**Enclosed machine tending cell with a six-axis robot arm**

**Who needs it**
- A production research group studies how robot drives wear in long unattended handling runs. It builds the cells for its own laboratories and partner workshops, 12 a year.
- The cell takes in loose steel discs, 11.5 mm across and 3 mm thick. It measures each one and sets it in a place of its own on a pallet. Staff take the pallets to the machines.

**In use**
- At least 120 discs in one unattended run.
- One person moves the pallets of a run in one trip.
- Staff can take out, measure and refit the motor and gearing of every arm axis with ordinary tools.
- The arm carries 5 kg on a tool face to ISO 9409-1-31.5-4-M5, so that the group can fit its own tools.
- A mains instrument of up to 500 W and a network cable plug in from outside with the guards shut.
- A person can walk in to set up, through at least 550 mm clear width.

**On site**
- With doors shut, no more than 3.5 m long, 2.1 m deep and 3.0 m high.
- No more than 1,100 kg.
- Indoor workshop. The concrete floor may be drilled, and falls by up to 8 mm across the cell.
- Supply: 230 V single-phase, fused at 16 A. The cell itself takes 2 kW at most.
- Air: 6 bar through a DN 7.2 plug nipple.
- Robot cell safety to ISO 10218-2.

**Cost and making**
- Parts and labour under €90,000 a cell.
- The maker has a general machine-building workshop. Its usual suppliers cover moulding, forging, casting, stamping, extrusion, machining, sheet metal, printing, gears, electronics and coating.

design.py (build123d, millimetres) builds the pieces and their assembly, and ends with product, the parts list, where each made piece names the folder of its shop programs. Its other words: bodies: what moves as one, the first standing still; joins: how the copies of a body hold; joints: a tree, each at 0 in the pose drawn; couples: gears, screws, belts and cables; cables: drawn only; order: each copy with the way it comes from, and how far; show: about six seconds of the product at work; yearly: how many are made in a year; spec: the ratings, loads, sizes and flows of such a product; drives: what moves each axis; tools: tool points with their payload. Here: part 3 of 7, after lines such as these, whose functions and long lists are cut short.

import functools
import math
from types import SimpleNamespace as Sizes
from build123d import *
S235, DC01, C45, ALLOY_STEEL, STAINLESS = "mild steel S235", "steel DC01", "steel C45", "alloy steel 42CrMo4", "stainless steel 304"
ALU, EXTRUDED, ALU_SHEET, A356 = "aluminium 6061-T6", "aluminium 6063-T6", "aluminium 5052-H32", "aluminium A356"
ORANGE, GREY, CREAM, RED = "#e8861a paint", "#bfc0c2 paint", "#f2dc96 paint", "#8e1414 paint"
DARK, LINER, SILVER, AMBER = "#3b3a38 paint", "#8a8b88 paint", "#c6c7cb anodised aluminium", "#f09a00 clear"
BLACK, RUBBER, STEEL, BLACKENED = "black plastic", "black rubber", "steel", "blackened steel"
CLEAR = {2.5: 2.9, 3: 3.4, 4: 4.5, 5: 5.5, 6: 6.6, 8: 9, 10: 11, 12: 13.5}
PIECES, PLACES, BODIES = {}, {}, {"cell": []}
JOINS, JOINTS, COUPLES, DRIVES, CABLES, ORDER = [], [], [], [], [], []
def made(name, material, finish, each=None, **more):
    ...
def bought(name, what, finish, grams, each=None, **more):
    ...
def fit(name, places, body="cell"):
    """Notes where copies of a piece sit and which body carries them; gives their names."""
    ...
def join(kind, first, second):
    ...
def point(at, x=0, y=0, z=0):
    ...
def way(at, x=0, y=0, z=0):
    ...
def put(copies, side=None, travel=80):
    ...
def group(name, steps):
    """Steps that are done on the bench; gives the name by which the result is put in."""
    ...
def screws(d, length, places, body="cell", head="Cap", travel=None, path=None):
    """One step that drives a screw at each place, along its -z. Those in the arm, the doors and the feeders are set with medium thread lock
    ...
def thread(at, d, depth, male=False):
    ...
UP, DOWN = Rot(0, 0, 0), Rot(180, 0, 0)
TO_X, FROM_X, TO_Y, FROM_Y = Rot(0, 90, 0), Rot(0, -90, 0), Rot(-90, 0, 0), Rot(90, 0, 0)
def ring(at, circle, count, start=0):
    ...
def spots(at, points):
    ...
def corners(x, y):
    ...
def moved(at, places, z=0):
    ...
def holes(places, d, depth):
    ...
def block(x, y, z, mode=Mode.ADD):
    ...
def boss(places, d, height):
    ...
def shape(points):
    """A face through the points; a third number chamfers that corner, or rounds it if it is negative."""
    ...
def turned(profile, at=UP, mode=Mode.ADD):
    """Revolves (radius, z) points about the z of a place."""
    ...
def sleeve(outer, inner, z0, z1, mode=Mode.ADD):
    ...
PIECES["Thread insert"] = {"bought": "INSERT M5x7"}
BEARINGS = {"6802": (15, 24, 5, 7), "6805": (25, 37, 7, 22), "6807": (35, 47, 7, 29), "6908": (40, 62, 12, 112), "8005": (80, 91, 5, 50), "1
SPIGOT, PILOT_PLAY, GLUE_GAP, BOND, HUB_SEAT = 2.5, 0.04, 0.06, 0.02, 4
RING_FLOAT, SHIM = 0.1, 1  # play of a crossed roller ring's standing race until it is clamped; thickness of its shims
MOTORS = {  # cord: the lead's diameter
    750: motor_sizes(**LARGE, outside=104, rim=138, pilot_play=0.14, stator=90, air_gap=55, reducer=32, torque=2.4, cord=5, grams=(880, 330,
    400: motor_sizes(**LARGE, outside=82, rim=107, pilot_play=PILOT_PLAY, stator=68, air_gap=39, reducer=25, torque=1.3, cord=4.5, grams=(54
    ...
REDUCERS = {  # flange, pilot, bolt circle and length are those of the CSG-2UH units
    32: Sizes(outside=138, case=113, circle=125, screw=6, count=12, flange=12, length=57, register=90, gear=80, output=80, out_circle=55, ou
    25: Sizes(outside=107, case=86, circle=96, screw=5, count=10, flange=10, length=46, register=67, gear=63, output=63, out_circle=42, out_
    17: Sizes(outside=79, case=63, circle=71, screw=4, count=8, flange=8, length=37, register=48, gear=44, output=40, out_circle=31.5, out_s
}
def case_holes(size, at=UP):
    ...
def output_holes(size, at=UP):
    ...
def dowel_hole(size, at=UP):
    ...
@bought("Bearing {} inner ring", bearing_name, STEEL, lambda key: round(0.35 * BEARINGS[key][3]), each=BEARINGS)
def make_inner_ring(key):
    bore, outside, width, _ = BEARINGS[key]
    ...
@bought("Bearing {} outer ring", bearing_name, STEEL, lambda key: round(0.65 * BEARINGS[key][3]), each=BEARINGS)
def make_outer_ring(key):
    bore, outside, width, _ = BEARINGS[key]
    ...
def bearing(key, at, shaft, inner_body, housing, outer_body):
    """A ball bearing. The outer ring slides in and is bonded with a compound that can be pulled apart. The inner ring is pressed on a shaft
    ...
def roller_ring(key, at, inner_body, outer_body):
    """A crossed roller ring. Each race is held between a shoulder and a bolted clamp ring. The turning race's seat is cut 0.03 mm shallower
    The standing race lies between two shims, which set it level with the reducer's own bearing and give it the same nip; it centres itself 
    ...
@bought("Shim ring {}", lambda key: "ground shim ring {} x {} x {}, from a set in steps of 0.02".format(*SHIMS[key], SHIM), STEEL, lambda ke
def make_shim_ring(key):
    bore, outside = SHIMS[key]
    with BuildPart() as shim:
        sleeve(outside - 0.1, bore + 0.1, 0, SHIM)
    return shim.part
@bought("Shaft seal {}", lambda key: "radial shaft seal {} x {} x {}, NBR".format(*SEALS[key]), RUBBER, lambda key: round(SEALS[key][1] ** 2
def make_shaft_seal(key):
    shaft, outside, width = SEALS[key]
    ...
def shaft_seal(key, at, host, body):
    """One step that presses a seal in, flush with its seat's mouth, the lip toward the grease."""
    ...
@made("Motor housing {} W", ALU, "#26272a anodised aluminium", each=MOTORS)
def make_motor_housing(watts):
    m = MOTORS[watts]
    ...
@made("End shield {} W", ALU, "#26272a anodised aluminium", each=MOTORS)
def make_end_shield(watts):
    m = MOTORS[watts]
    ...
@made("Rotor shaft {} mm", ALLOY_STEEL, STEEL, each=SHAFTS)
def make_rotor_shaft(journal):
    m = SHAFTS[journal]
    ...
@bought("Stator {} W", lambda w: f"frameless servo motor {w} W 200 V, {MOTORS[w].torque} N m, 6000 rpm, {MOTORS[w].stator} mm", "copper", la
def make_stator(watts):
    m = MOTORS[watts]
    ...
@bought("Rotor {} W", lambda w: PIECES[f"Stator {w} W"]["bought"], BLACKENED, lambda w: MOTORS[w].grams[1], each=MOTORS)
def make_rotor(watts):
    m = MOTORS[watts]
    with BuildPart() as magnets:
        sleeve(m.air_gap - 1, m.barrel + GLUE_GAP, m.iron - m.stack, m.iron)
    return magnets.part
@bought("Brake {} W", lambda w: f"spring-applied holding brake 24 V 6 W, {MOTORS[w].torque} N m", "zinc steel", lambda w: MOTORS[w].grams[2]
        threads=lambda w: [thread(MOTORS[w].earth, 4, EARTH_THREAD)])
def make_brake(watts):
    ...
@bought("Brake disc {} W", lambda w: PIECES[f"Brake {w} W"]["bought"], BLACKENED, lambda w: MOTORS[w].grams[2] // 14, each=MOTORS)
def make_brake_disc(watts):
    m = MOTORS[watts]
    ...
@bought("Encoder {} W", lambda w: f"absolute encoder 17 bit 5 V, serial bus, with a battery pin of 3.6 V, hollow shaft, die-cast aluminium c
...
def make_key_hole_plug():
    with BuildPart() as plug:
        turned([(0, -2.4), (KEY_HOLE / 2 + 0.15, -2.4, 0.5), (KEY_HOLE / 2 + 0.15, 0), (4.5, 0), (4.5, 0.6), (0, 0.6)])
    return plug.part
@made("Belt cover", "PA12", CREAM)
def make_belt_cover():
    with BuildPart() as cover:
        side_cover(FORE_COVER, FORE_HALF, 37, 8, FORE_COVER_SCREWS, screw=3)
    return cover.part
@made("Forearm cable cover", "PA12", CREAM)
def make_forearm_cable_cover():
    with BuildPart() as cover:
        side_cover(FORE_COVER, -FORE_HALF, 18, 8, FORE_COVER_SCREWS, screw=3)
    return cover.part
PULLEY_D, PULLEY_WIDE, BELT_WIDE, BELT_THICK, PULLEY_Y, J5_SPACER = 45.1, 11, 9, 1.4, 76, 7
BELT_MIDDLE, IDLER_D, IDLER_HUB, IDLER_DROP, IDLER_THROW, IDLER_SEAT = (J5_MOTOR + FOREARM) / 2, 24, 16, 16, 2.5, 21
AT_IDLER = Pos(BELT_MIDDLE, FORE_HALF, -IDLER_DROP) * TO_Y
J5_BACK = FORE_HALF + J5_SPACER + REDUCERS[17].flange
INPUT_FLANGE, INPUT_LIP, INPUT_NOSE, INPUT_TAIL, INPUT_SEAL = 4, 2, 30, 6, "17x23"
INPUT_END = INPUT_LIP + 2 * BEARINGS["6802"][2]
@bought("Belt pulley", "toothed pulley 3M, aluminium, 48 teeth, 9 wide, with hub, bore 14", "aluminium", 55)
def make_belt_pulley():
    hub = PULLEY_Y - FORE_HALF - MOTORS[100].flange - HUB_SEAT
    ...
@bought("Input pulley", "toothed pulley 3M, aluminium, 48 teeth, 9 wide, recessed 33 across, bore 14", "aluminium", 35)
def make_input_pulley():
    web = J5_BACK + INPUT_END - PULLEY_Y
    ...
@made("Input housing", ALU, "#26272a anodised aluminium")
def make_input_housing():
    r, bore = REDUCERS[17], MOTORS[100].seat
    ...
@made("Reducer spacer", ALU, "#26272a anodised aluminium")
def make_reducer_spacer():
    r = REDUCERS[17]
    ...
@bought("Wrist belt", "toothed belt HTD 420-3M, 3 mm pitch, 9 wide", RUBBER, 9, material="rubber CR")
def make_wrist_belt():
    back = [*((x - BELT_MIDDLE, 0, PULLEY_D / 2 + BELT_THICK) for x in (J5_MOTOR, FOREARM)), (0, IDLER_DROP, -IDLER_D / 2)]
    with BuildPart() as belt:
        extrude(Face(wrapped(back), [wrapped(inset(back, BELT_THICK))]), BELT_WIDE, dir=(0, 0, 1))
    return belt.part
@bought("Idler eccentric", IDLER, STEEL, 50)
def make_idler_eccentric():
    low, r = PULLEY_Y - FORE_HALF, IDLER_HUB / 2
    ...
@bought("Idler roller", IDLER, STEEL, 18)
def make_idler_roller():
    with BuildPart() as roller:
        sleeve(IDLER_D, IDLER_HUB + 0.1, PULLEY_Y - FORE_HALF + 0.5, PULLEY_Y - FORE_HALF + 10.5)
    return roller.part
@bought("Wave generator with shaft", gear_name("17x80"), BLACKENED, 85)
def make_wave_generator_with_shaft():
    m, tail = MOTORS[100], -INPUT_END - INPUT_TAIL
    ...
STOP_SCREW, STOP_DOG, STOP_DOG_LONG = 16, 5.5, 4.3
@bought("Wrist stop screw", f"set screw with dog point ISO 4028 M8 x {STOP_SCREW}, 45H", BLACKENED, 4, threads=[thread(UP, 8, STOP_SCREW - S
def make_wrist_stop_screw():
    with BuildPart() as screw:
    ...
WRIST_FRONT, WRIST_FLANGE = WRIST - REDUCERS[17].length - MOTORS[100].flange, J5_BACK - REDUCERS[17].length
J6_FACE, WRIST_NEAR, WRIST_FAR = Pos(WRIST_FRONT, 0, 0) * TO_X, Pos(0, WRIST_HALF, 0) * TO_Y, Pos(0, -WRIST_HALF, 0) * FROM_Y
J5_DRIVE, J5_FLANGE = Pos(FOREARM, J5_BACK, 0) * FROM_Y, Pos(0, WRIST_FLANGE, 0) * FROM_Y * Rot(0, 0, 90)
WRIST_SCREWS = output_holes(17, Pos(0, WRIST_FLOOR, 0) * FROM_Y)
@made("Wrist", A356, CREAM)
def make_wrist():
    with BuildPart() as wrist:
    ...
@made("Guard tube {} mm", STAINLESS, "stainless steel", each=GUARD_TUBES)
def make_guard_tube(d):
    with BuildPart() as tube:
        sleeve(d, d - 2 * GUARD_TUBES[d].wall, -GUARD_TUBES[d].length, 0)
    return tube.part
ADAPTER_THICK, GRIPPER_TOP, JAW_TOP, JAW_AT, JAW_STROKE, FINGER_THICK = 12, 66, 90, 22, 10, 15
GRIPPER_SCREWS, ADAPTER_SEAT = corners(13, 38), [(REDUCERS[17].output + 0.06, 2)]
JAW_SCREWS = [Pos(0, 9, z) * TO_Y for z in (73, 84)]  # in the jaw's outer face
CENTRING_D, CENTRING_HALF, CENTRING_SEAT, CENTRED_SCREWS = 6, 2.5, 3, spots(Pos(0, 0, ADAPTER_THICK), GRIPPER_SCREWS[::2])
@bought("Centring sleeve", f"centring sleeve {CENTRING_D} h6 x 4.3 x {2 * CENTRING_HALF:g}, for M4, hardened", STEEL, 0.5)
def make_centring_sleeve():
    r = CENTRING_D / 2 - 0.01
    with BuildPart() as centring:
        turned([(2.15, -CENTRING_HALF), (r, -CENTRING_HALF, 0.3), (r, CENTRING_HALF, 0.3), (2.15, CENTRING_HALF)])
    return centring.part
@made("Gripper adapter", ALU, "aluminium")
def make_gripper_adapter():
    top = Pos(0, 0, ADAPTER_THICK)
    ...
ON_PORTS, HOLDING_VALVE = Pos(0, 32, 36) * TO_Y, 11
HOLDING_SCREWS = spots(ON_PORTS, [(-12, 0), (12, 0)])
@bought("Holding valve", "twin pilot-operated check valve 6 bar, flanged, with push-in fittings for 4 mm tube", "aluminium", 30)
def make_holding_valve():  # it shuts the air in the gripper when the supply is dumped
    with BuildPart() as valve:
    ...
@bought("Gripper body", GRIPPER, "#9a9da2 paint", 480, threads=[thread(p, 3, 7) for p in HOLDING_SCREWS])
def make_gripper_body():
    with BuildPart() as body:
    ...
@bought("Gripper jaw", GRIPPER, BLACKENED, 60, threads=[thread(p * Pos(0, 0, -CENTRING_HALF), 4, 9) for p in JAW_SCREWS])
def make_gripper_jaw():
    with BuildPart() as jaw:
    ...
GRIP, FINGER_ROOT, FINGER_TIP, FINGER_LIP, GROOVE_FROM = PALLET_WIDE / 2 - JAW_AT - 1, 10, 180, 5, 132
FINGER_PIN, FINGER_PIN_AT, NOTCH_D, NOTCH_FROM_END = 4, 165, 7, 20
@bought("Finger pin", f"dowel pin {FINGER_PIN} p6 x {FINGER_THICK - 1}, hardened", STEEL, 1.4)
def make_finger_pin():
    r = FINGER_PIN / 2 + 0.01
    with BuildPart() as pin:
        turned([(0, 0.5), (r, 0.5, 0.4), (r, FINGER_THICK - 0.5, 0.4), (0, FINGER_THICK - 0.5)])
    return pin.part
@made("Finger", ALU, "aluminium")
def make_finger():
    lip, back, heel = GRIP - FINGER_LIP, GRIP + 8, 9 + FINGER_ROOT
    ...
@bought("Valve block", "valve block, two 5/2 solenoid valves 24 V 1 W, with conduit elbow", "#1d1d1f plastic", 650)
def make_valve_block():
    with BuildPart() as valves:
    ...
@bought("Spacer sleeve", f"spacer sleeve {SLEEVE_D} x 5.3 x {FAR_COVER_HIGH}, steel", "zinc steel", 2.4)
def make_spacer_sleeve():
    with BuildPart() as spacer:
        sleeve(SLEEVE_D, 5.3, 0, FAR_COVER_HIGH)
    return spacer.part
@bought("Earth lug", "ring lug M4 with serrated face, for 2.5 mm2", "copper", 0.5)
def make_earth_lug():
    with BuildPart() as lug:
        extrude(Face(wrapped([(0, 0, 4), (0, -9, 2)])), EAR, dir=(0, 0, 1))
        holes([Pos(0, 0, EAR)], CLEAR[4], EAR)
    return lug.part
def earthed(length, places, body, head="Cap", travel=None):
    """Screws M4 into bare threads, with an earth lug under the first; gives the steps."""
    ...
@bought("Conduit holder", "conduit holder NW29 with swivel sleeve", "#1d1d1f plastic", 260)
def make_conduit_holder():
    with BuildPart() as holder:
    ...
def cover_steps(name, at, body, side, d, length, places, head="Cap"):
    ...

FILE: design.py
def build_arm(pedestal_top):
    up, near, far = (0, 0, 1), way(AT_TURRET, y=1), way(AT_TURRET, y=-1)
    ahead = way(AT_FOREARM, x=1)
    base, turret = fit("Base", AT_BASE), fit("Turret", AT_TURRET, "turret")
    upper, far_arm = fit("Upper arm", AT_UPPER, "upper arm"), fit("Far arm", AT_UPPER, "upper arm")
    elbow, forearm, wrist = fit("Elbow", AT_ELBOW, "elbow"), fit("Forearm", AT_FOREARM, "forearm"), fit("Wrist", AT_WRIST, "wrist")

    # J1, on the bench. The turret comes down with its crossed roller ring, which takes the tilting moment, and with both clamp rings.
    at, down = AT_BASE * Pos(0, 0, BASE_DECK + MOTORS[400].flange), (0, 0, -1)
    j1, output = drive("J1", "cell", "turret", at, "25x80", J1_LIMITS, 0, (76, 178, 400), 30, "Straight", tube=18)
    tube, seal = fit("Guard tube 18 mm", AT_BASE * Pos(0, 0, TURRET_FLOOR + GUARD_TUBES[18].proud), "turret"), fit("Waist seal", AT_BASE * Pos(0, 0, BASE_TOP - WAIST_SEAL[2]))
    waist_clamp, at_skirt = fit("Waist clamp ring", AT_BASE * Pos(0, 0, WAIST_CLAMP_AT)), AT_TURRET * Pos(0, 0, SKIRT_BOTTOM)
    level, nip = (fit("Shim ring 141x146", AT_BASE * Pos(0, 0, z - SHIM)) for z in (J1_RING_AT, WAIST_CLAMP_AT))
    join("glue", tube, output)
    join("press", seal, waist_clamp)
    turret_unit = group("turret unit", [put(doweled(turret, "turret", dowel_hole(25, AT_BASE * Pos(0, 0, J1_OUTPUT)))), put(group("waist clamp", [put(waist_clamp), put(seal, up, 20)]), down, 40), put(nip, down, 30),
                                        put(roller_ring("13008", AT_BASE * Pos(0, 0, J1_RING_AT), "turret", "cell"), down, 30),
                                        put(fit("Skirt clamp ring", at_skirt, "turret"), down, 20), screws(4, 20, ring(at_skirt * Pos(0, 0, -SKIRT_CLAMP_THICK) * DOWN, *SKIRT_SCREWS), "turret")])
    waist = group("waist", [put(base), *j1, put(tube, up, 180), put(level, up, 40), screws(6, 12, moved(AT_BASE, LIFTING_THREADS), head="Button"), put(fit("Stop pin M12", AT_BASE * BASE_STOP), up, 30),
                            put(turret_unit, up), screws(6, 25, output_holes(25, AT_BASE * Pos(0, 0, TURRET_FLOOR)), "turret", travel=200),
                            screws(5, 45, ring(AT_BASE * Pos(0, 0, DECK_UNDER) * DOWN, *WAIST_SCREWS), travel=DECK_UNDER + 50), *harness_gland(18, AT_TURRET * J1_MOUTH, "turret"),
                            put(fit("Stop pin M12", AT_TURRET * TURRET_DOG, "turret"), way(AT_TURRET * TURRET_DOG, z=1), 30)])
    steps = [put(waist, up, 40)]
    for x, y in FOOT_BOLTS:  # each screw is laid in from the side, and driven through the hole over it, which is then capped from below
        aside, cap = way(AT_BASE, x, y), sealing_cap(DRIVER_WAY, AT_BASE * Pos(x, y, BASE_TOP), base, "cell")
        steps += [*bolt(8, 30, [AT_BASE * Pos(x, y, FOOT_HIGH)], [(pedestal_top, PLATE)], head="Cap", depth=FOOT_HIGH, path=[(0, 0, 40), aside]), {"put": cap["put"], "path": [(0, 0, -50), aside]}]

    # J2, the driven side of the upper arm, J3
    trunnions = fit("Trunnion 40 mm", [AT_UPPER * at for at, _ in FAR_SEATS], "upper arm")
    j2_at, j3_at = AT_TURRET * J2_FACE * Pos(0, 0, MOTORS[750].flange), AT_ELBOW * J3_FACE * Pos(0, 0, MOTORS[400].flange)
    j2, *_ = drive("J2", "turret", "upper arm", j2_at, "32x80", J2_LIMITS, J2_POSE, (143, 300, 320), 30, "Angled")
    j3, *_ = drive("J3", "elbow", "upper arm", j3_at, "25x80", J3_LIMITS, J3_POSE, (76, 137, 400), 30, "Angled", turn=36)
    JOINTS[-2].update(on="upper arm", moves="elbow")
    COUPLES[-1]["ratio"] *= -1  # this motor rides on the link that it moves
    j4_at = AT_ELBOW * J4_FACE * Pos(0, 0, MOTORS[100].flange)
    j4, output = drive("J4", "elbow", "forearm", j4_at, "17x80", J4_LIMITS, 0, (19, 43, 350), 20, "Straight", tube=10, turn=180, every=2)
    tube = fit("Guard tube 10 mm", AT_FOREARM * J4_FLANGE * Pos(0, 0, GUARD_TUBES[10].proud), "forearm")
    join("glue", tube, output)
    elbow_unit = group("elbow unit", [put(elbow), *j3, *j4, put(tube, ahead, 130), put(bearing("6908", AT_ELBOW * J3_FAR * Pos(0, 0, -12), [], "upper arm", elbow, "elbow"), far, 30),
                                      put(fit("Stop pin M10", AT_ELBOW * J3_PIN, "elbow"), far, 20), put(fit("Stop pin M8", AT_ELBOW * J4_PIN, "elbow"), ahead, 20)])
    pins = [dowel_hole(size, at * Pos(0, 0, REDUCERS[size].length)) for size, at in ((32, j2_at), (25, j3_at))]
    steps += [*j2, put(bearing("6908", AT_TURRET * J2_FAR * Pos(0, 0, -12), [], "upper arm", turret, "turret"), far, 30), put(fit("Stop pin M10", AT_TURRET * J2_PIN, "turret"), far, 20),
              put(doweled(upper, "upper arm", *pins), near, 100), screws(8, 25, output_holes(32, AT_UPPER * J2_FLANGE), "upper arm"),
              put(elbow_unit, far, 200), screws(6, 20, output_holes(25, AT_UPPER * J3_FLANGE), "upper arm"),
              put(fit("Tie bar", AT_UPPER * Pos(TIE_AT[0], 0, TIE_AT[1]) * TO_Y, "upper arm"), far, 140), screws(8, 30, moved(AT_UPPER, on_side(TIE_BOSS, [TIE_AT])), "upper arm", travel=80),
              put(far_arm, far), screws(8, 30, moved(AT_UPPER, on_side(-TIE_BOSS, [TIE_AT])), "upper arm", travel=60), put(trunnions, far),
              *earthed(12, [p for at, _ in FAR_SEATS for p in ring(AT_UPPER * at * Pos(0, 0, TRUNNIONS[40].thick), TRUNNIONS[40].circle, 4, 45)], "upper arm", travel=45)]

    # Forearm, J5 with its belt, wrist, J6. A crossed roller ring on the J4 motor's flange shares the forearm's tilting moment with the reducer's own.
    j5_at, motor_at = AT_FOREARM * J5_DRIVE, AT_FOREARM * J5_MOTOR_FACE * Pos(0, 0, MOTORS[100].flange)
    driver, driven = (fit(name, AT_FOREARM * Pos(x, PULLEY_Y, 0) * TO_Y, body) for name, x, body in (("Belt pulley", J5_MOTOR, "J5 rotor"), ("Input pulley", FOREARM, "J5 input")))
    servo = motor(100, motor_at, "forearm", "J5 rotor", driver, "Straight")
    case, output = fit("Reducer case 17x80", j5_at, "forearm"), fit("Output flange 17x80", AT_WRIST * J5_FLANGE * Pos(0, 0, -REDUCERS[17].length), "wrist")
    cam, housing, trunnion = fit("Wave generator with shaft", j5_at, "J5 input"), fit("Input housing", j5_at, "forearm"), fit("Trunnion 35 mm", AT_FOREARM * J5_FAR, "forearm")
    belt = fit("Wrist belt", AT_FOREARM * Pos(BELT_MIDDLE, PULLEY_Y + 1, 0) * TO_Y, "forearm")
    idler = fit("Idler eccentric", AT_FOREARM * AT_IDLER, "forearm") + fit("Idler roller", AT_FOREARM * AT_IDLER, "J5 idler")
    plugs = fit("Key hole plug", moved(AT_FOREARM, DRIVER_HOLES), "forearm")
    join("press", plugs, forearm)
    join("press", driven, cam)
    pair = [put(bearing("6802", j5_at * Pos(0, 0, -INPUT_LIP - k * BEARINGS["6802"][2]), cam, "J5 input", housing, "forearm"), near, 30) for k in (1, 2)]
    input_unit = group("J5 input", [put(housing), shaft_seal(INPUT_SEAL, j5_at * Pos(0, 0, SPIGOT), housing, "forearm"), put(cam, far, 40), *pair, put(driven, near, 20)])
    axis("J5", "forearm", "wrist", AT_WRIST * Pos(0, WRIST_FLANGE + 8, 0) * TO_Y, J5_LIMITS, J5_POSE, servo, (19, 43, 450))
    spindle("J5 input", "forearm", AT_WRIST * Pos(0, J5_BACK + INPUT_END / 2, 0) * TO_Y)
    spindle("J5 rotor", "forearm", motor_at * Pos(0, 0, MOTORS[100].front))
    spindle("J5 idler", "forearm", AT_FOREARM * AT_IDLER * Pos(0, 0, IDLER_SEAT + 4))
    COUPLES.append({"follows": "J5 input", "drive": "J5", "ratio": -80, "between": cam + output, "unit": True})
    COUPLES.append({"follows": "J5 rotor", "drive": "J5 input", "between": driver + driven, "belt": belt[0]})
    j6, *_ = drive("J6", "wrist", "gripper", AT_WRIST * J6_FACE * Pos(0, 0, MOTORS[100].flange), "17x50", J6_LIMITS, 0, (12, 26, 660), 20, None, turn=90)
    root, behind = AT_FOREARM * FOREARM_SEATS[0][0], way(AT_FOREARM, x=-1)
    level, nip = (fit("Shim ring 80x83.5", j4_at * Pos(0, 0, z), "elbow") for z in (-J4_RING[2] - SHIM, 0))
    forearm_unit = group("forearm unit", [put(doweled(forearm, "forearm", dowel_hole(17, j4_at * Pos(0, 0, REDUCERS[17].length)))), put(fit("Clamp cup", j4_at, "elbow"), behind, 30), put(nip, behind, 20),
                                          put(roller_ring("8005", j4_at * Pos(0, 0, -J4_RING[2]), "elbow", "forearm"), behind, 20),
                                          put(fit("Root clamp ring", root, "forearm"), behind, 20), screws(3, 8, ring(root * Pos(0, 0, ROOT_CLAMP_THICK), *ROOT_SCREWS), "forearm", "Button")])
    cup_screws = [screws(4, 30, [p], "elbow", path=[way(AT_FOREARM, x=100), way(AT_FOREARM, z=-(AT_FOREARM.inverse() * p).position.Z), way(AT_FOREARM, y=-110)])
                  for p in case_holes(17, j4_at * Pos(0, 0, REDUCERS[17].flange + CUP_WEB))[1::2]]
    steps += [put(level, ahead), put(forearm_unit, ahead),
              screws(5, 16, output_holes(17, AT_FOREARM * J4_FLANGE), "forearm", path=[way(AT_FOREARM, x=80), way(AT_FOREARM, y=-100)]),
              *cup_screws, *harness_gland(10, AT_FOREARM * J4_FLANGE, "forearm", [way(AT_FOREARM, x=60), way(AT_FOREARM, y=-110)]), *motor_connector("J6", "Angled", AT_FOREARM * J6_SOCKET, "forearm"),
              put(plugs, ahead, 10), screws(8, 8, [AT_FOREARM * J4_DOG], "forearm"), put(doweled(wrist, "wrist", dowel_hole(17, AT_WRIST * J5_FLANGE)), ahead, 110),
              put(fit("Reducer spacer", AT_FOREARM * J5_FACE, "forearm"), near, 20), put(case + output, near), put(input_unit, near, 40),
              screws(4, 25, case_holes(17, j5_at * DOWN * Pos(0, 0, INPUT_FLANGE)), "forearm", "Button"),
              sealing_cap(REDUCERS[17].bore, j5_at * Pos(0, 0, REDUCERS[17].length - CAP_LONG), output, "wrist"),
              screws(5, 12, moved(AT_WRIST, WRIST_SCREWS), "wrist", "Button", travel=100),
              put(bearing("6807", AT_WRIST * WRIST_FAR * Pos(0, 0, -7), [], "forearm", wrist, "wrist"), far, 40),
              put(fit("Wrist stop screw", AT_FOREARM * J5_STOP * Pos(0, 0, STOP_SCREW - STOP_DOG_LONG - (FORE_HALF - FORK_INNER) - 1), "forearm"), far, 25), put(trunnion, far, 40),
              screws(3, 10, ring(AT_FOREARM * J5_FAR * Pos(0, 0, TRUNNIONS[35].thick), TRUNNIONS[35].circle, 4, 45), "forearm"), *j6,
              put(servo.group, near, 100), screws(4, 20, case_holes(17, motor_at)[::2], "forearm"),
              put(idler, near, 30), screws(4, 30, [AT_FOREARM * AT_IDLER * Pos(IDLER_THROW, 0, IDLER_SEAT)], "forearm", travel=50),
              {"put": belt, "in_place": "wound"}]  # it is laid on slack, and the eccentric is turned in to 35 N before its screw is tightened

    # covers and dress pack
    steps += [*cover_steps("Turret cover", AT_TURRET * AT_HATCH, "turret", way(AT_TURRET * AT_HATCH, z=1), 4, 12, spots(AT_TURRET * AT_HATCH * Pos(0, 0, 4.5), HATCH_SCREWS), "Button"),
              *cover_steps("Shoulder cap", AT_UPPER, "upper arm", near, 4, 12, moved(AT_UPPER, CAP_SCREWS, 5)),
              *cover_steps("Upper arm cover", AT_UPPER, "upper arm", near, 4, 12, moved(AT_UPPER, on_side(ARM_OUTER + ARM_COVER_SEAT, ARM_COVER_SCREWS)), "Button"),
              *cover_steps("Far arm cover", AT_UPPER, "upper arm", far, 4, 12, moved(AT_UPPER, on_side(-FAR_OUTER - 5, FAR_COVER_SCREWS))),
              put(fit("Spacer sleeve", moved(AT_UPPER, on_side(-FAR_OUTER, CLAMP_SCREWS)), "upper arm"), far, 20),
              *cover_steps("Elbow cover", AT_ELBOW * AT_ELBOW_LID, "elbow", way(AT_ELBOW, x=-1), 4, 12, spots(AT_ELBOW * AT_ELBOW_LID * Pos(0, 0, 3), LID_SCREWS), "Button"),
              *cover_steps("Elbow plate", AT_ELBOW * AT_ELBOW_PLATE, "elbow", way(AT_ELBOW, z=1), 4, 12, spots(AT_ELBOW * AT_ELBOW_PLATE * Pos(0, 0, ELBOW_PLATE_THICK), ELBOW_PLATE_SCREWS), "Button"),
              screws(4, 8, moved(AT_FOREARM, CLIP_THREADS), "forearm", "Button"),
              *cover_steps("Belt cover", AT_FOREARM, "forearm", near, 3, 10, moved(AT_FOREARM, on_side(FORE_HALF + 5, FORE_COVER_SCREWS))),
              *cover_steps("Forearm cable cover", AT_FOREARM, "forearm", far, 3, 10, moved(AT_FOREARM, on_side(-FORE_HALF - 5, FORE_COVER_SCREWS))),
              *cover_steps("Valve block", AT_FOREARM * VALVE_PAD, "forearm", way(AT_FOREARM, z=1), 5, 16, spots(AT_FOREARM * VALVE_PAD * Pos(0, 0, 6), VALVE_SCREWS)),
              *cover_steps("Conduit holder", AT_UPPER, "upper arm", far, 5, 30, moved(AT_UPPER, on_side(-FAR_OUTER - 17, CLAMP_SCREWS)))]

    # gripper
    at, out = AT_TOOL * Pos(0, 0, -2), way(AT_TOOL, z=1)
    adapter, body = fit("Gripper adapter", at, "gripper"), fit("Gripper body", at, "gripper")
    on_jaws = {name: at * Rot(0, 0, turn) * Pos(0, JAW_AT, 0) for name, turn in (("left jaw", 0), ("right jaw", 180))}
    jaws = [fit("Gripper jaw", on_jaw, name)[0] for name, on_jaw in on_jaws.items()]
    steps += [put(doweled(adapter, "gripper", dowel_hole(17, AT_TOOL)), out, 30), screws(5, 12, output_holes(17, at * Pos(0, 0, ADAPTER_THICK - 5.5)), "gripper", "Button"),
              put(fit("Centring sleeve", moved(at, CENTRED_SCREWS), "gripper"), out, 15), put(body + jaws, out, 30), screws(4, 20, spots(at * Pos(0, 0, ADAPTER_THICK + 8), GRIPPER_SCREWS), "gripper"),
              *cover_steps("Holding valve", at * ON_PORTS, "gripper", way(at, y=1), 3, 10, moved(at, HOLDING_SCREWS, 5))]
    flat = Location(Plane((FINGER_THICK / 2, 0, 0), x_dir=(0, 0, 1), z_dir=(-1, 0, 0)))
    for (name, on_jaw), jaw in zip(on_jaws.items(), jaws):
        finger, pin = fit("Finger", on_jaw * flat, name), fit("Finger pin", on_jaw * flat * Pos(FINGER_PIN_AT, GRIP, 0), name)
        join("press", pin, finger)
        steps += [put(fit("Centring sleeve", moved(on_jaw, JAW_SCREWS), name), way(on_jaw, y=1), 15),
                  put(group(name, [put(finger), put(pin, way(on_jaw, x=1), 20)]), way(on_jaw, y=1), 40), screws(4, 20, moved(on_jaw, JAW_SCREWS, FINGER_ROOT), name)]
        JOINTS.append({"name": name, "type": "slide", "on": "gripper", "moves": name, "at": point(on_jaw, z=55), "axis": way(on_jaw, y=1), "range": [0, JAW_STROKE]})
        DRIVES.append({"joint": name, "by": [body[0], jaw], "rated": 200, "peak": 240, "speed": 100, "brake": False})
    return steps


# ================================================================ the cell
# Bolt holes of the cell's pieces are set once, where the screws are, and are carried over into each piece that they pass.
HOLES = {}
X_WAY, Y_WAY, Z_WAY = Vector(1, 0, 0), Vector(0, 1, 0), Vector(0, 0, 1)
NUTS = {4: (7, 3.2), 6: (10, 5.2), 8: (13, 6.8), 10: (16, 8.4), 12: (18, 10.8)}  # across flats, high


def where(copy):
    name, number = copy[0].rsplit("-", 1)
    return name, PLACES[name][int(number) - 1]

def holes_of(name):
    return HOLES.setdefault(PIECES[name].get("folder", name), {})


def drill(copy, places, d, depth, tap=False, ream=False):
    name, seat_at = where(copy)
    for at in (seat_at.inverse() * p for p in places):
        key = (*point(at), *way(at, z=1), d)
        if tap and "bought" in PIECES[name] and key not in holes_of(name):
            PIECES[name].setdefault("threads", []).append(thread(at, d, depth))
        holes_of(name)[key] = Sizes(at=at, d=d, depth=depth, tap=tap, ream=ream)


def bolt_holes(name):
    if holes_of(name):
        add([h.at * Pos(0, 0, -h.depth) * Solid.make_cylinder(h.d / 2, h.depth) for h in holes_of(name).values()], mode=Mode.SUBTRACT)


def bolt(d, length, places, stack, body="cell", head="Button", nut=False, depth=0, path=None, travel=None, rivet_nut=False):
    """Screws through a stack of (copy, thickness) that begins at depth; the last of it is tapped, or has nuts or rivet nuts behind it. Gives the steps."""
    for k, (copy, thick) in enumerate(stack, 1):
        tap = k == len(stack) and not nut and not rivet_nut
        drill(copy, moved(UP, places, -depth), d if tap else CLEAR[d], thick, tap)
        depth += thick
    steps = [screws(d, length, places, body, head, travel, path)]
    return steps + [nuts(d, [p * Pos(0, 0, -depth) * DOWN for p in places], body, travel or 20)] if nut else steps


def nuts(d, places, body="cell", travel=20):
    PIECES[f"Nut M{d}"] = {"bought": f"ISO4032 M{d}"}
    return put(fit(f"Nut M{d}", places, body), way(places[0], z=1), travel)


def make_nut(d):
    with BuildPart() as nut:
        with BuildSketch():
            RegularPolygon(NUTS[d][0] / 2, 6, major_radius=False)
            Circle(d / 2, mode=Mode.SUBTRACT)
        extrude(amount=NUTS[d][1])
    return nut.part


RIVET_NUT_D, RIVET_NUT_LONG, RIVET_NUT_GRIP = 9, 11, 4


@bought("Rivet nut", "blind rivet nut M6, steel, knurled, flush head", "zinc steel", 3, material=S235, threads=[thread(Pos(0, 0, -RIVET_NUT_GRIP), 6, RIVET_NUT_LONG - RIVET_NUT_GRIP)])
def make_rivet_nut():  # its bulge behind the wall is not drawn
    with BuildPart() as nut:
        sleeve(RIVET_NUT_D + 0.04, 6, -RIVET_NUT_LONG, 0)
        holes([UP], CLEAR[6], RIVET_NUT_GRIP)
    return nut.part


def rivet_nuts(tube, places):
    """One step that gives a tube's wall threads of full length."""
    drill(tube, places, RIVET_NUT_D, TUBE_WALL)
    names = fit("Rivet nut", places)
    join("crimp", names, tube)  # upset behind the wall with a pull tool
    return put(names, way(places[0], z=1), 15)


LUG = (0, -14, 2.5)  # where the wire ends


@bought("Earth stud", "flanged weld stud M6 x 16, unplated, with earth lug, serrated washer and nut", "copper", 9, material=S235)
def make_earth_stud():
    with BuildPart() as stud:
        turned([(0, 0), (6, 0), (6, 4), (3, 4), (3, 16, 0.6), (0, 16)])
        block((-3, 3), (LUG[1], 0), (1, 4))
        with BuildSketch(Plane.XY.offset(4)):
            RegularPolygon(5, 6, major_radius=False)
        extrude(amount=5.2)
    return stud.part


def earth_stud(host, at, body="cell"):
    """Welded to bare steel; gives the step."""
    stud = fit("Earth stud", at, body)
    join("weld", stud, host)
    return put(stud, way(at, z=1), 20)


def pad(wide, high, z0, z1, corner=0, at=(0, 0), mode=Mode.ADD):
    """A rectangle in the xy plane, drawn out from z0 to z1."""
    extrude(Pos(*at, z0) * shape([(x, y, -corner) for x, y in corners(wide / 2, high / 2)]), z1 - z0, dir=(0, 0, 1), mode=mode)


def u_section(web, leg, thick):
    """Sheet bent twice at a radius of its thickness: the web's outside lies on x = 0, the legs run along +x."""
    half = web / 2
    return shape([(leg, -half), (0, -half, -2 * thick), (0, half, -2 * thick), (leg, half), (leg, half - thick), (thick, half - thick, -thick), (thick, thick - half, -thick), (leg, thick - half)])


def u_floor(web, leg, thick):
    """The plate that is welded into such a U."""
    half = web / 2 - thick
    return shape([(leg, -half), (thick, -half, -thick), (thick, half, -thick), (leg, half)])


GROMMETS = {}


def make_grommet(name):
    d, long = GROMMETS[name]
    with BuildPart() as bush:
        turned([(d / 2 - 1, -long), (d / 2 + 0.2, -long, 0.5), (d / 2 + 0.2, 0), (d / 2 + 2.5, 0), (d / 2 + 2.5, 1.5), (d / 2 - 1, 1.5)])
    return bush.part


def grommet(host, at, d, long):
    """A hole for cables, and the step that lines it with rubber."""
    name = f"Grommet {d}x{long}"
    GROMMETS[name] = (d, long)
    bought(name, f"cable grommet for a {d} mm hole, {long} long", RUBBER, round(0.005 * d * long + 0.2, 1), material="rubber EPDM")(make_grommet)
    bush = fit(name, at)
    drill(host, [at], d, long)
    join("press", bush, host)
    return put(bush, way(at, z=1), long + 5)


def hand_joint(name, kind, on, at, limits, **more):
    JOINTS.append({"name": name, "type": kind, "on": on, "moves": name, "at": point(at), "axis": way(at, z=1), "range": list(limits), **more})


# ---------------------------------------------------------------- base modules: welded tube frames, panels and decks
LENGTH, DEPTH, HEIGHT, BAY = 3000, 1700, 2380, 600
TUBE, TUBE_WALL, TUBE_CORNER = 50, 3, 4
LEG_BOTTOM, FOOT_PLATE, LOW_RAIL, FRAME_TOP, DECK = 60, 8, 100, 830, 20
OPENING, DECK_TOP, FLOOR_AT = BAY - 2 * TUBE, FRAME_TOP + DECK, LOW_RAIL + TUBE
SHEET, FLOOR_THICK, PANEL_GAP = 2, 3, 2
PANEL_WIDE, PANEL_HIGH = OPENING - 2 * PANEL_GAP, FRAME_TOP - TUBE - FLOOR_AT - FLOOR_THICK - 3
PANEL_MIDDLE = FRAME_TOP - TUBE - PANEL_GAP - PANEL_HIGH / 2
STRIP_WIDE, STRIP_THICK, STRIP_LONG = 20, 5, 540  # behind the panels' edges
PANEL_SCREW_X, PANEL_SCREW_Y = (OPENING - STRIP_WIDE) / 2, 240
RAIL_SCREW, COUPLING_BOLT, SOCKET_HOLE = 150, 200, 22  # from a rail's middle, and the way in for a socket
NEAR, FRONT, FAR, REAR = 0, -90, 180, 90  # a module's sides
CABINET, DOCK, AIR_BAY = 0, 1, 4
# The panels of each module; those on its inside face line an open bay.
PANELS = [{NEAR: "Vent panel", FAR: "Side panel", REAR: "Side panel"}, {REAR: "Side panel"}, {}, {}, {FRONT: "Air panel", FAR: "Side panel", REAR: "Side panel"}]
LINERS = [{REAR: "Backplate"}, {}, {REAR: "Bay liner", NEAR: "Bay liner", FAR: "Bay liner"}, {REAR: "Bay liner", FAR: "Bay liner"}, {}]
FLOORS = ["Cabinet floor", None, "Bay floor", "Bay floor", "Service floor"]
DECKS = ["Cabinet deck", "Magazine deck", "Conveyor deck", "Station deck", "Feeder deck"]
TUBES = {"Frame leg": FRAME_TOP - LEG_BOTTOM, "Hinge leg": FRAME_TOP - LEG_BOTTOM, "Frame rail": OPENING, "Drilled rail": OPENING, "Coupling rail": OPENING}
LOUVRE_LONG, LOUVRE_WIDE, LOUVRE_HIGH, LOUVRE_PITCH, VENT_AT, VENT_SCREWS = 266, 14, 5, 20, 245, corners(152, 45)
FRAME_EARTH, DOOR_EARTH = Pos(BAY - TUBE, 30, 400) * Location(Plane((0, 0, 0), x_dir=(0, -1, 0), z_dir=(-1, 0, 0))), Pos(-190, 130, -SHEET) * Rot(0, 180, 0)
LOUVRE_ROWS = [VENT_AT - PANEL_MIDDLE + row * LOUVRE_PITCH for row in (-1, 0, 1)]


def module(k):
    return Pos(BAY / 2, BAY * (k + 0.5), 0)


def side_of(k, turn, inside=False):
    """On a module's face, at floor level: y up, z out of it."""
    at = module(k) * Rot(0, 0, turn) * Pos(0, -BAY / 2, 0) * FROM_Y
    return at * Pos(0, 0, -TUBE) * Rot(0, 180, 0) if inside else at


def square_tube(wide, wall, corner, length):
    pad(wide, wide, 0, length, corner)
    pad(wide - 2 * wall, wide - 2 * wall, 0, length, corner - wall, mode=Mode.SUBTRACT)


@made("{}", S235, ORANGE, each=TUBES)
def make_frame_tube(name):
    with BuildPart() as tube:
        square_tube(TUBE, TUBE_WALL, TUBE_CORNER, TUBES[name])
        bolt_holes(name)
    return tube.part


@made("Foot plate", S235, ORANGE)
def make_foot_plate():
    with BuildPart() as plate:
        pad(TUBE, TUBE, 0, FOOT_PLATE, TUBE_CORNER)
        bolt_holes("Foot plate")
    return plate.part


@made("Panel strip", S235, ORANGE)
def make_panel_strip():
    with BuildPart() as strip:
        pad(STRIP_WIDE, STRIP_LONG, -STRIP_THICK, 0)
        bolt_holes("Panel strip")
    return strip.part


FOOT, FOOT_TOP = "levelling foot M8 x 65, plastic pad 40 across", 81


@bought("Foot pad", FOOT, BLACK, 16)
def make_foot_pad():
    with BuildPart() as foot:
        turned([(0, 0), (20, 0), (20, 8), (9, 18), (4, 18), (4, 8), (0, 8)])
    return foot.part


@bought("Foot stem", FOOT, "zinc steel", 32, threads=[thread(Pos(0, 0, FOOT_TOP), 8, FOOT_TOP - 28, male=True)])
def make_foot_stem():
    with BuildPart() as stem:
        turned([(0, 8), (4, 8), (4, FOOT_TOP, 0.6), (0, FOOT_TOP)])
        with BuildSketch(Plane.XY.offset(20)):
            RegularPolygon(6.5, 6, major_radius=False)
        extrude(amount=7)
    return stem.part


def feet(places, under):
    """Each is locked by a nut against what it carries, at the height under; gives the steps."""
    return [nuts(8, [at * Pos(0, 0, under) * DOWN for at in places]), put(fit("Foot pad", places) + fit("Foot stem", places), -Z_WAY, 40)]


def panel_blank(name, corner=2):
    """Its outer face lies on z = 0."""
    pad(PANEL_WIDE, PANEL_HIGH, -SHEET, 0, corner)
    bolt_holes(name)


def louvres():
    """Three hoods, open downward."""
    long, wide = LOUVRE_LONG / 2, LOUVRE_WIDE / 2
    rim, ridge = [(-long, -wide, 0), (-long, wide, 0), (long, wide, 0), (long, -wide, 0)], [(long - LOUVRE_HIGH, -wide, LOUVRE_HIGH), (LOUVRE_HIGH - long, -wide, LOUVRE_HIGH)]
    skin = [[rim[0], rim[1], ridge[1]], [rim[1], rim[2], *ridge], [rim[2], rim[3], ridge[0]]]
    for at in ((0, y) for y in LOUVRE_ROWS):
        pad(LOUVRE_LONG, LOUVRE_WIDE, -SHEET, 0, at=at, mode=Mode.SUBTRACT)
        add([Pos(*at) * Solid.extrude(Face(Wire.make_polygon(facet)), (0, 0, -SHEET)) for facet in skin])


@made("Side panel", DC01, GREY)
def make_side_panel():
    with BuildPart() as panel:
        panel_blank("Side panel")
    return panel.part


PIECES["Bay liner"] = {**PIECES["Side panel"], "finish": LINER}


@made("Vent panel", DC01, GREY)
def make_vent_panel():
    with BuildPart() as panel:
        panel_blank("Vent panel", corner=0)
        louvres()
    return panel.part


DOOR_SLOT = (36, 8, (63, 189 - PANEL_MIDDLE))  # long, wide, place


@made("Cabinet door", DC01, GREY)
def make_cabinet_door():
    with BuildPart() as door:
        panel_blank("Cabinet door", corner=0)
        louvres()
        pad(*DOOR_SLOT[:2], -SHEET, 0, at=DOOR_SLOT[2], mode=Mode.SUBTRACT)
    return door.part


@made("Backplate", "galvanised steel DX51D", "zinc steel")
def make_backplate():
    with BuildPart() as plate:
        panel_blank("Backplate")
    return plate.part


RECESS_AT, RECESS_WIDE, RECESS_HIGH, RECESS_DEEP, INLET_AT, INLET = (122, 503 - PANEL_MIDDLE), 156, 218, 100, (128, 284 - PANEL_MIDDLE), 40


@made("Air panel", DC01, GREY)
def make_air_panel():
    with BuildPart() as panel:
        panel_blank("Air panel")
        pad(RECESS_WIDE, RECESS_HIGH, -SHEET, 0, 2, RECESS_AT, Mode.SUBTRACT)
        pad(INLET, INLET, -SHEET, 0, 2, INLET_AT, Mode.SUBTRACT)
    return panel.part


@made("Air recess", DC01, GREY)
def make_air_recess():
    with BuildPart() as recess:
        extrude(u_section(RECESS_WIDE + 2 * SHEET, RECESS_DEEP, SHEET), RECESS_HIGH / 2, both=True)
        bolt_holes("Air recess")
    return recess.part


RECESS_WAYS = [Pos(RECESS_WIDE / 2, 8, 30) * FROM_X, Pos(-RECESS_WIDE / 2, 8, 30) * TO_X, Pos(26, -60, SHEET)]  # air in, air out, the dump valve's lead


@made("Recess plate", DC01, GREY)
def make_recess_plate():  # two shut the recess off from the electrics behind it; the lower one lies flush with the window's sill, over which the filter drains
    half = RECESS_WIDE / 2 + SHEET
    with BuildPart() as plate:
        extrude(shape([(RECESS_DEEP, -half), (RECESS_DEEP, half), (0, half, -2 * SHEET), (0, -half, -2 * SHEET)]), SHEET)
    return plate.part


@made("{}", DC01, LINER, each=sorted({name for name in FLOORS if name}))
def make_floor(name):
    with BuildPart() as floor:
        pad(BAY - 10, PANEL_WIDE, 0, FLOOR_THICK, 2)
        bolt_holes(name)
    return floor.part


@made("{}", ALU, SILVER, each=DECKS)
def make_deck(name):
    with BuildPart() as deck:
        pad(BAY, BAY, 0, DECK)
        bolt_holes(name)
    return deck.part


def weld_frame(k):
    """One module's frame on its feet; gives the steps, and its legs, rails and strips."""
    half = (BAY - TUBE) / 2
    frame = Sizes(legs={}, top={}, low={}, strips={})
    for turn in (NEAR, REAR, FAR, FRONT):  # each leg stands at the left of its side
        frame.legs[turn] = fit("Hinge leg" if (k, turn) == (CABINET, FRONT) else "Frame leg", module(k) * Rot(0, 0, turn) * Pos(-half, -half, LEG_BOTTOM))
    legs = [leg[0] for leg in frame.legs.values()]
    plates = fit("Foot plate", [where([leg])[1] * Pos(0, 0, -FOOT_PLATE) for leg in legs])
    drill(plates, [where(plates)[1] * Pos(0, 0, FOOT_PLATE)], 8, FOOT_PLATE, tap=True)
    JOINS.extend([plate, leg, "weld"] for plate, leg in zip(plates, legs))  # all frame welds are MAG fillets
    steps, after_coating = [put(legs), put(plates, -Z_WAY, 20)], []
    for turn, next_turn in ((NEAR, REAR), (REAR, FAR), (FAR, FRONT), (FRONT, NEAR)):
        side, pair = side_of(k, turn), frame.legs[turn] + frame.legs[next_turn]
        coupled = turn == NEAR and k > 0 or turn == FAR and k < len(DECKS) - 1
        kinds = [(frame.top, "Coupling rail" if coupled else "Drilled rail" if turn in (NEAR, FAR) else "Frame rail", FRAME_TOP - TUBE / 2)]
        if (k, turn) != (DOCK, FRONT):
            kinds.append((frame.low, "Drilled rail" if turn == REAR or k == DOCK else "Frame rail", LOW_RAIL + TUBE / 2))
        for rails, name, z in kinds:
            roll = 90 * ((k, turn) == (DOCK, REAR) and rails is frame.low)  # this one's rivet nuts face the pedestal
            rails[turn] = fit(name, side * Pos(-OPENING / 2, z, -TUBE / 2) * Rot(roll, 0, 0) * TO_X)
            join("weld", rails[turn], pair)
            if name == "Frame rail":
                drill(rails[turn], [side * Pos(0, z - TUBE / 2, -TUBE / 2) * FROM_Y], 4, TUBE_WALL)  # vent
            else:
                after_coating.append(rivet_nuts(rails[turn], [side * Pos(x, z, -TUBE / 2) * Rot(roll, 0, 0) * TO_Y * Pos(0, 0, TUBE / 2) for x in (-RAIL_SCREW, RAIL_SCREW)]))
        welded = [rails[turn][0] for rails, _, _ in kinds]
        for inside, panels in ((False, PANELS[k]), (True, LINERS[k])):
            for hand in (-1, 1) if turn in panels else (1,) if (k, turn, inside) == (CABINET, FRONT, False) else ():
                frame.strips[turn, inside, hand] = strip = fit("Panel strip", side_of(k, turn, inside) * Pos(hand * PANEL_SCREW_X, PANEL_MIDDLE, -SHEET))
                join("weld", strip, pair[(hand > 0) != inside:][:1])
                welded += strip
        steps.append(put(welded, way(side, z=1), 70))
    steps += [earth_stud(frame.legs[REAR], Pos(0, BAY * k, 0) * FRAME_EARTH)] if k in (CABINET, AIR_BAY) else []
    frame.steps = [put(group(f"frame {k + 1}", steps)), *after_coating, *feet([Pos(*point(where([leg])[1])[:2]) for leg in legs], LEG_BOTTOM - FOOT_PLATE)]
    return frame


def panel_screws(frame, panel, at, turn, inside):
    places = []
    for hand in (-1, 1):
        pair = spots(at, [(hand * PANEL_SCREW_X, y) for y in (-PANEL_SCREW_Y, PANEL_SCREW_Y)])
        drill(panel, pair, CLEAR[5], SHEET)
        drill(frame.strips[turn, inside, hand], moved(UP, pair, -SHEET), 5, STRIP_THICK, tap=True)
        places += pair
    return screws(5, 12, places, head="Button")


def rail_spots(side, z):
    """Over the two rivet nuts in a rail's top."""
    return [side * Pos(x, z, -TUBE / 2) * TO_Y for x in (-RAIL_SCREW, RAIL_SCREW)]


# ---------------------------------------------------------------- hinges and handles
LEAF, HINGE_HIGH, KNUCKLE, HINGE_SCREW = 35, 54, 12, 22
LEAF_THICK = {"Cabinet": 4, "Door": 3}
HINGE_FINISH = {"Cabinet": BLACK, "Door": "#c6c7cb paint"}
HANDLE_PITCH, HANDLE_PROUD = 100, 42


def hinge_name(kind):
    return f"{kind.lower()} hinge 70 x 54 x {LEAF_THICK[kind]}, die-cast zinc" + ", with opening stop at 110 degrees" * (kind == "Cabinet")


def hinge_leaf(kind, hand, knuckles):
    block((hand * (KNUCKLE / 2 + 0.5), hand * LEAF), (-HINGE_HIGH / 2, HINGE_HIGH / 2), (0, LEAF_THICK[kind]))
    for y0, y1 in knuckles:
        block((0, hand * KNUCKLE), (y0, y1), (0, LEAF_THICK[kind]))
        boss([Pos(0, y0, KNUCKLE / 2 + 1) * TO_Y], KNUCKLE, y1 - y0)


@bought("{} hinge, fixed leaf", hinge_name, HINGE_FINISH.get, 75, each=HINGE_FINISH)
def make_fixed_leaf(kind):
    with BuildPart() as leaf:
        hinge_leaf(kind, 1, [(-HINGE_HIGH / 2, -13), (13, HINGE_HIGH / 2)])
        boss([Pos(0, -13, KNUCKLE / 2 + 1) * TO_Y], 6, 26)
        bolt_holes(f"{kind} hinge, fixed leaf")
    return leaf.part


@bought("{} hinge, moving leaf", hinge_name, HINGE_FINISH.get, 65, each=HINGE_FINISH)
def make_moving_leaf(kind):
    with BuildPart() as leaf:
        hinge_leaf(kind, -1, [(-12.95, 12.95)])
        holes([Pos(0, 13, KNUCKLE / 2 + 1) * TO_Y], 6.1, 26)
        bolt_holes(f"{kind} hinge, moving leaf")
    return leaf.part


def hang(kind, door, leaf_steps, places, post, stile, length, limits, **more):
    """Finishes a door with its hinges, and screws their +x leaves to a post; post and stile are (copy, depth of thread or sheet), post is None if it has rivet nuts. Gives the steps."""
    fixed, moving = fit(f"{kind} hinge, fixed leaf", places), fit(f"{kind} hinge, moving leaf", places, door)
    thick = LEAF_THICK[kind]
    on_post, on_door = ([at * Pos(x, y, thick) for at in places for y in (-15, 15)] for x in (HINGE_SCREW, -HINGE_SCREW))
    for leaf, screw_places in ((fixed, on_post), (moving, on_door)):
        drill(leaf, screw_places[:2], CLEAR[6], thick)
    hand_joint(door, "hinge", "cell", places[0] * Pos(0, 0, KNUCKLE / 2 + 1) * TO_Y, limits, **more)
    out = way(places[0], z=1)
    whole = group(door, [*leaf_steps, put(fixed + moving, out, 30), *bolt(6, length, on_door, [stile], door, nut=kind == "Cabinet", depth=thick)])
    return [put(whole, out, 120), *(bolt(6, length, on_post, [post], depth=thick) if post else [screws(6, length + 4, on_post, head="Button")])]


@bought("Door handle", "bow handle, 100 mm centres, two M6 inserts", BLACK, 45)
def make_door_handle():
    half = HANDLE_PITCH / 2
    with BuildPart() as handle:
        side_view = shape([(-half - 10, 0), (-half - 6, HANDLE_PROUD, -20), (half + 6, HANDLE_PROUD, -20), (half + 10, 0), (half - 10, 0), (half - 10, HANDLE_PROUD - 12, -8), (10 - half, HANDLE_PROUD - 12, -8), (10 - half, 0)])
        extrude(Plane.YZ * side_view, 9, both=True)
        bolt_holes("Door handle")
    return handle.part


def handle(at, on, thick, body):
    """A handle, screwed from behind a pane or a profile; gives the steps."""
    grip = fit("Door handle", at, body)
    behind = [at * Pos(0, y, -thick) * DOWN for y in (-HANDLE_PITCH / 2, HANDLE_PITCH / 2)]
    return [put(grip, way(at, z=1), 30), *(through_profile(40, behind, on, (grip, 15), body) if thick == PROFILE else bolt(6, 16, behind, [(on, thick), (grip, 15)], body))]


# ---------------------------------------------------------------- the cabinet door's fittings, and what the cabinets hold
DIN_LONG, DIN_ROWS = 440, (690, 520)  # top hat rail EN 60715, 35 x 7.5
# Row, place along it, width, height, depth, grams, what it is.
DEVICES = {"Circuit breaker": (0, -190, 36, 85, 70, 240, "circuit breaker 230 V, 2 poles, C 13 A"),
           "Mains filter": (0, -135, 60, 90, 75, 550, "mains filter 230 V 16 A"),
           "Power supply": (0, -70, 50, 125, 115, 750, "power supply 230 V to 24 V DC, 10 A, 240 W"),
           "Contactor": (0, 0, 45, 78, 95, 360, "contactor 230 V 16 A, 3 poles, coil 24 V 4 W, with mirror contact"),
           "Socket breaker": (0, 84, 18, 85, 70, 130, "residual current breaker with overcurrent trip, 230 V, B 6 A, 30 mA"),
           "Terminal block": (0, 150, 110, 60, 45, 300, "terminal block 230 V 24 A, 20 ways, with earth terminals"),
           "Logic controller": (1, -130, 150, 90, 80, 650, "logic controller 24 V 12 W, 24 inputs, 16 outputs, Ethernet"),
           "Safety relay": (1, -20, 45, 100, 115, 320, "configurable safety relay 24 V 3 W, ten inputs of two channels, instant and delayed outputs, guard lock outputs"),
           "Network switch": (1, 30, 45, 105, 80, 340, "Ethernet switch 24 V 3 W, 8 ports, two of which feed their unit with 24 V"),
           "Fuse block": (1, 76, 42, 90, 70, 170, "electronic fuse block 24 V, six channels of 1 to 4 A")}
FUSE_CHANNELS = {name: 7 * k - 17.5 for k, name in enumerate(("Logic controller", "Safety relay", "Network switch", "Fans", "Field box", "Field outputs"))}  # each load's terminal along the block
CONTACTORS = {"First contactor": 0, "Second contactor": 50}  # two in series, side by side
CONTROLLER_AT, CONTROLLER = Pos(290, 310, FLOOR_AT + FLOOR_THICK), (360, 400, 170)
ENTRY_WAYS, ENTRY_PITCH = 7, 28  # a gland for each cable; the spare ones stay blanked
ENTRIES = {k: [Pos(510, BAY * k + y, FLOOR_AT + FLOOR_THICK) for y in along] for k, along in ((CABINET, (180, 420)), (AIR_BAY, (300,)))}
FIELD_BOX_AT, SPACER = Pos(330, BAY * AIR_BAY + 115, FLOOR_AT + FLOOR_THICK), 8
BOARDS = {"Tower board": (80, 60), "Battery board": (76, 48)}
BOARD_THICK, BOARD_INSET = 1.6, 4
CELL_AT, CELL_PEGS = (-26, 11), [(2.75, 6), (49.2, -6)]  # AA holder, Keystone 2460


def board_holes(name):
    return corners(BOARDS[name][0] / 2 - BOARD_INSET, BOARDS[name][1] / 2 - BOARD_INSET)


@made("{}", "FR4", "#1c6b3c plastic", each=BOARDS)
def make_board(name):
    with BuildPart() as board:
        pad(*BOARDS[name], 0, BOARD_THICK, 2)
        holes(spots(Pos(0, 0, BOARD_THICK), board_holes(name)), 3.2, BOARD_THICK)
        if name == "Battery board":
            holes(spots(Pos(*CELL_AT, BOARD_THICK), CELL_PEGS), 2.6, BOARD_THICK)
    return board.part


@bought("Board spacer", "hexagon spacer M3 x 8, male and female", "brass", 2, threads=[thread(UP, 3, 5, male=True), thread(Pos(0, 0, SPACER), 3, 7)])
def make_board_spacer():
    with BuildPart() as spacer:
        with BuildSketch():
            RegularPolygon(2.75, 6, major_radius=False)
        extrude(amount=SPACER)
        boss([DOWN], 3, 5)
        holes([Pos(0, 0, SPACER)], 3, 7)
    return spacer.part


def mount_board(name, at, plate, thick):
    places, out = spots(at, board_holes(name)), way(at, z=1)
    drill(plate, places, 3, thick, tap=True)
    return [put(fit("Board spacer", places), out, 15), put(fit(name, at * Pos(0, 0, SPACER)), out, 30), screws(3, 8, moved(UP, places, SPACER + BOARD_THICK), head="Button")]


@bought("Device rail", f"top hat rail EN 60715, 35 x 7.5 x {DIN_LONG}", "zinc steel", 150)
def make_device_rail():
    half = [(13.5, 0), (13.5, 6.5), (17.5, 6.5), (17.5, 7.5), (12.5, 7.5), (12.5, 1)]
    with BuildPart() as rail:
        extrude(Plane.YZ * shape([*half, *((-y, z) for y, z in half[::-1])]), DIN_LONG / 2, both=True)
        bolt_holes("Device rail")
    return rail.part


@bought("{}", lambda name: DEVICES[name][6] + ", with rail clip", "#c9cbc8 plastic", lambda name: DEVICES[name][5], each=DEVICES)
def make_device(name):
    _, _, wide, high, deep, _, _ = DEVICES[name]
    with BuildPart() as device:
        pad(wide, high, 3, 0.7 * deep)
        pad(wide, 0.55 * high, 0.7 * deep, deep)
        pad(wide, 27.4, 3, 7.5, mode=Mode.SUBTRACT)
        pad(wide, 35, 6.5, 7.5, mode=Mode.SUBTRACT)
    return device.part


@bought("Arm controller", "robot controller 230 V 1500 W with fans, separate inputs for control and drive power, six servo amplifiers of 15 A peak, brake and tool outputs 24 V, "
        "and a safety board that watches stops, axis limits, zones and speed", "#d6d3c8 paint", 19000)
def make_arm_controller():
    deep, wide, high = CONTROLLER
    with BuildPart() as controller:
        pad(deep, wide, 0, high, 4)
        for y in range(-160, -39, 20):
            block((-deep / 2, 3 - deep / 2), (y - 4, y + 4), (30, high - 30), Mode.SUBTRACT)
        bolt_holes("Arm controller")
    return controller.part


@bought("Teach pendant", "teach pendant 24 V 6 W with enabling switch, brake release and stop button, on a 7 m lead", "#3a3c40 plastic", 900)
def make_teach_pendant():
    with BuildPart() as pendant:
        pad(180, 130, 0, 45, 14)
        pad(90, 90, 43, 45, 3, (-25, 0), Mode.SUBTRACT)
        turned([(0, 45), (10, 45), (10, 56), (15, 56), (15, 64, -4), (0, 64)], Pos(60, 35, 0))
    return pendant.part


HOLDER_SHELF, HOLDER_HOOK = -187, -212


@bought("Pendant holder", "wall holder for the teach pendant, steel, with cable hook", DARK, 1100)
def make_pendant_holder():
    with BuildPart() as holder:
        block((-95, 95), (HOLDER_SHELF - 3, 15), (0, 3))
        block((-95, 95), (HOLDER_SHELF - 3, HOLDER_SHELF), (0, 52))
        block((-95, 95), (HOLDER_SHELF - 3, HOLDER_SHELF + 35), (49, 52))
        extrude(Plane.YZ * shape([(HOLDER_SHELF, 0), (HOLDER_HOOK - 3, 0), (HOLDER_HOOK - 3, 63), (HOLDER_HOOK + 12, 63), (HOLDER_HOOK + 12, 60), (HOLDER_HOOK, 60), (HOLDER_HOOK, 3), (HOLDER_SHELF, 3)]), 15, both=True)
        bolt_holes("Pendant holder")
    return holder.part


@bought("Vision computer", "fanless industrial computer 24 V 40 W, for vision and traceability", "#2c2d30 paint", 4200)
def make_vision_computer():
    with BuildPart() as computer:
        pad(220, 260, 0, 90, 4)
        for y in range(-110, 111, 20):
            pad(220, 10, 78, 90, at=(0, y), mode=Mode.SUBTRACT)
        bolt_holes("Vision computer")
    return computer.part


@bought("Field box", "remote input and output station 24 V, Ethernet, with a separate supply for its outputs, two feeder controllers 230 V 2 A and a conveyor driver", "#c9cbc8 plastic", 1600)
def make_field_box():
    with BuildPart() as box:
        pad(220, 90, 0, 110, 5)
        bolt_holes("Field box")
    return box.part


def glands(*places):
    return [at * Pos(0, (k - (ENTRY_WAYS - 1) / 2) * ENTRY_PITCH) for at in places for k in range(ENTRY_WAYS)]

@bought("Cable entry", f"cable entry plate with {ENTRY_WAYS} strain relief glands, inserts for 4 to 14 mm and blanks", BLACK, 140)
def make_cable_entry():
    with BuildPart() as entry:
        pad(36, ENTRY_WAYS * ENTRY_PITCH + 40, 0, 6, 6)
        boss(glands(UP), 26, 22)
        boss(glands(DOWN), 18.6, FLOOR_THICK + 2)
        holes(glands(Pos(0, 0, 22)), 15, 30)
        bolt_holes("Cable entry")
    return entry.part


VENTS = {"Inlet filter": "filter cassette 320 x 106 with fleece mat", "Fan tray": "fan tray 320 x 106 with three fans, 24 V 6 W, and finger guards"}


@bought("{}", VENTS.get, "#77797c plastic", 420, each=VENTS)
def make_vent_box(name):
    with BuildPart() as box:
        pad(320, 106, 0, 30, 4)
        pad(284, 72, 0, 8, 2, mode=Mode.SUBTRACT)
        holes(spots(Pos(0, 0, 30), [(x, 0) for x in (-92, 0, 92)]), 70, 30)
        with Locations(*[(0, y, 29) for y in range(-30, 31, 10)]):
            Box(284, 3, 2)
        bolt_holes(name)
    return box.part


def vent_box(name, at, panel, body="cell"):
    at *= Pos(0, VENT_AT - PANEL_MIDDLE, 0)
    box = fit(name, at * Pos(0, 0, -SHEET) * Rot(0, 180, 0), body)
    return [put(box, way(at, z=-1), 20), *bolt(4, 12, spots(at, VENT_SCREWS), [(panel, SHEET), (box, 12)], body)]


ISOLATOR, ISOLATOR_AT = "rotary isolator 230 V 20 A, 2 poles, lockable, for a 22 mm hole", (-68, 626 - PANEL_MIDDLE)
SOCKETS_AT, CABINET_HINGES = [(x, 439 - PANEL_MIDDLE) for x in (-102, -36)], (255, 669)


@bought("Isolator plate", ISOLATOR, "#e8c21c plastic", 110)
def make_isolator_plate():
    with BuildPart() as plate:
        pad(62, 62, 0, 10, 5)
        boss([DOWN], 22, 55)
        holes([Pos(0, 0, 10)], 8.1, 30)
        bolt_holes("Isolator plate")
    return plate.part


@bought("Isolator knob", ISOLATOR, "#c8201c plastic", 14)
def make_isolator_knob():
    with BuildPart() as knob:
        turned([(0, -20), (4, -20), (4, 10), (21, 10), (20, 18), (0, 18)])
        pad(46, 11, 18, 36, 4)
    return knob.part


@bought("Service socket", "panel socket with sprung lid, 230 V 6 A or Ethernet, IP65", "#55575a plastic", 120)
def make_service_socket():
    with BuildPart() as socket:
        pad(64, 106, 0, 10, 6)
        pad(54, 84, 10, 28, 10, (0, 2))
        chamfer(socket.edges().group_by(Axis.Z)[-1], 3)
        boss([Pos(-20, 46, 15) * TO_X], 11, 40)
        boss([Pos(0, -38, 10)], 20, 22)
        boss([DOWN], 30, 28)
        bolt_holes("Service socket")
    return socket.part


def panel_device(name, at, panel, thick, neck, pitch, body="cell", more=()):
    """A unit whose neck passes a panel, held by two screws from behind."""
    unit = fit(name, at, body)
    drill(panel, [at], neck, thick)
    behind = [at * Pos(0, y, -thick) * DOWN for y in (-pitch / 2, pitch / 2)]
    return [put(unit + list(more), way(at, z=1), 70), *bolt(4, 6 + thick, behind, [(panel, thick), (unit, 8)], body)]


AIR_UNIT = "air service unit G1/4, 10 bar: shut-off valve, 5 micron filter, regulator, gauge and a monitored dump valve that vents when its 24 V is cut"


@bought("Air unit", AIR_UNIT, "#23283a plastic", 780)
def make_air_unit():
    with BuildPart() as unit:
        pad(100, 46, 0, 56, 3)
        turned([(0, -100), (8, -100), (19, -84), (19, 0), (0, 0)], Pos(-24, 0, 32) * TO_Y)
        turned([(0, 0), (16, 0), (15, 62, 2), (0, 62)], Pos(-24, 0, 32) * TO_Y)
        boss([Pos(-24, 0, 56)], 40, 14)
        holes([Pos(26, 23, 32) * TO_Y], 18.1, 10)
        bolt_holes("Air unit")
    return unit.part


@bought("Shut-off knob", AIR_UNIT, "#c8201c plastic", 20)
def make_shut_off_knob():
    with BuildPart() as knob:
        turned([(0, 13), (9, 13), (9, 50), (20, 50), (19, 78, -4), (0, 78)], Pos(26, 0, 32) * TO_Y)
    return knob.part


INLET_DEEP = 42


@bought("Air inlet", "recessed air inlet with plug nipple DN 7.2, G1/4, and push-in fitting for 8 mm tube", BLACK, 60)
def make_air_inlet():
    with BuildPart() as inlet:
        pad(INLET - 0.6, INLET - 0.6, -30, 0, 2)
        pad(INLET, INLET + 26, -SHEET - 8, -SHEET, 3)
        pad(INLET - 6, INLET - 6, -27, 0, 2, mode=Mode.SUBTRACT)
        turned([(2.5, -INLET_DEEP), (7, -INLET_DEEP), (7, -22), (5, -22), (5, -4, 1), (2.5, -4)])
        holes([UP], 5, INLET_DEEP)
        bolt_holes("Air inlet")
    return inlet.part
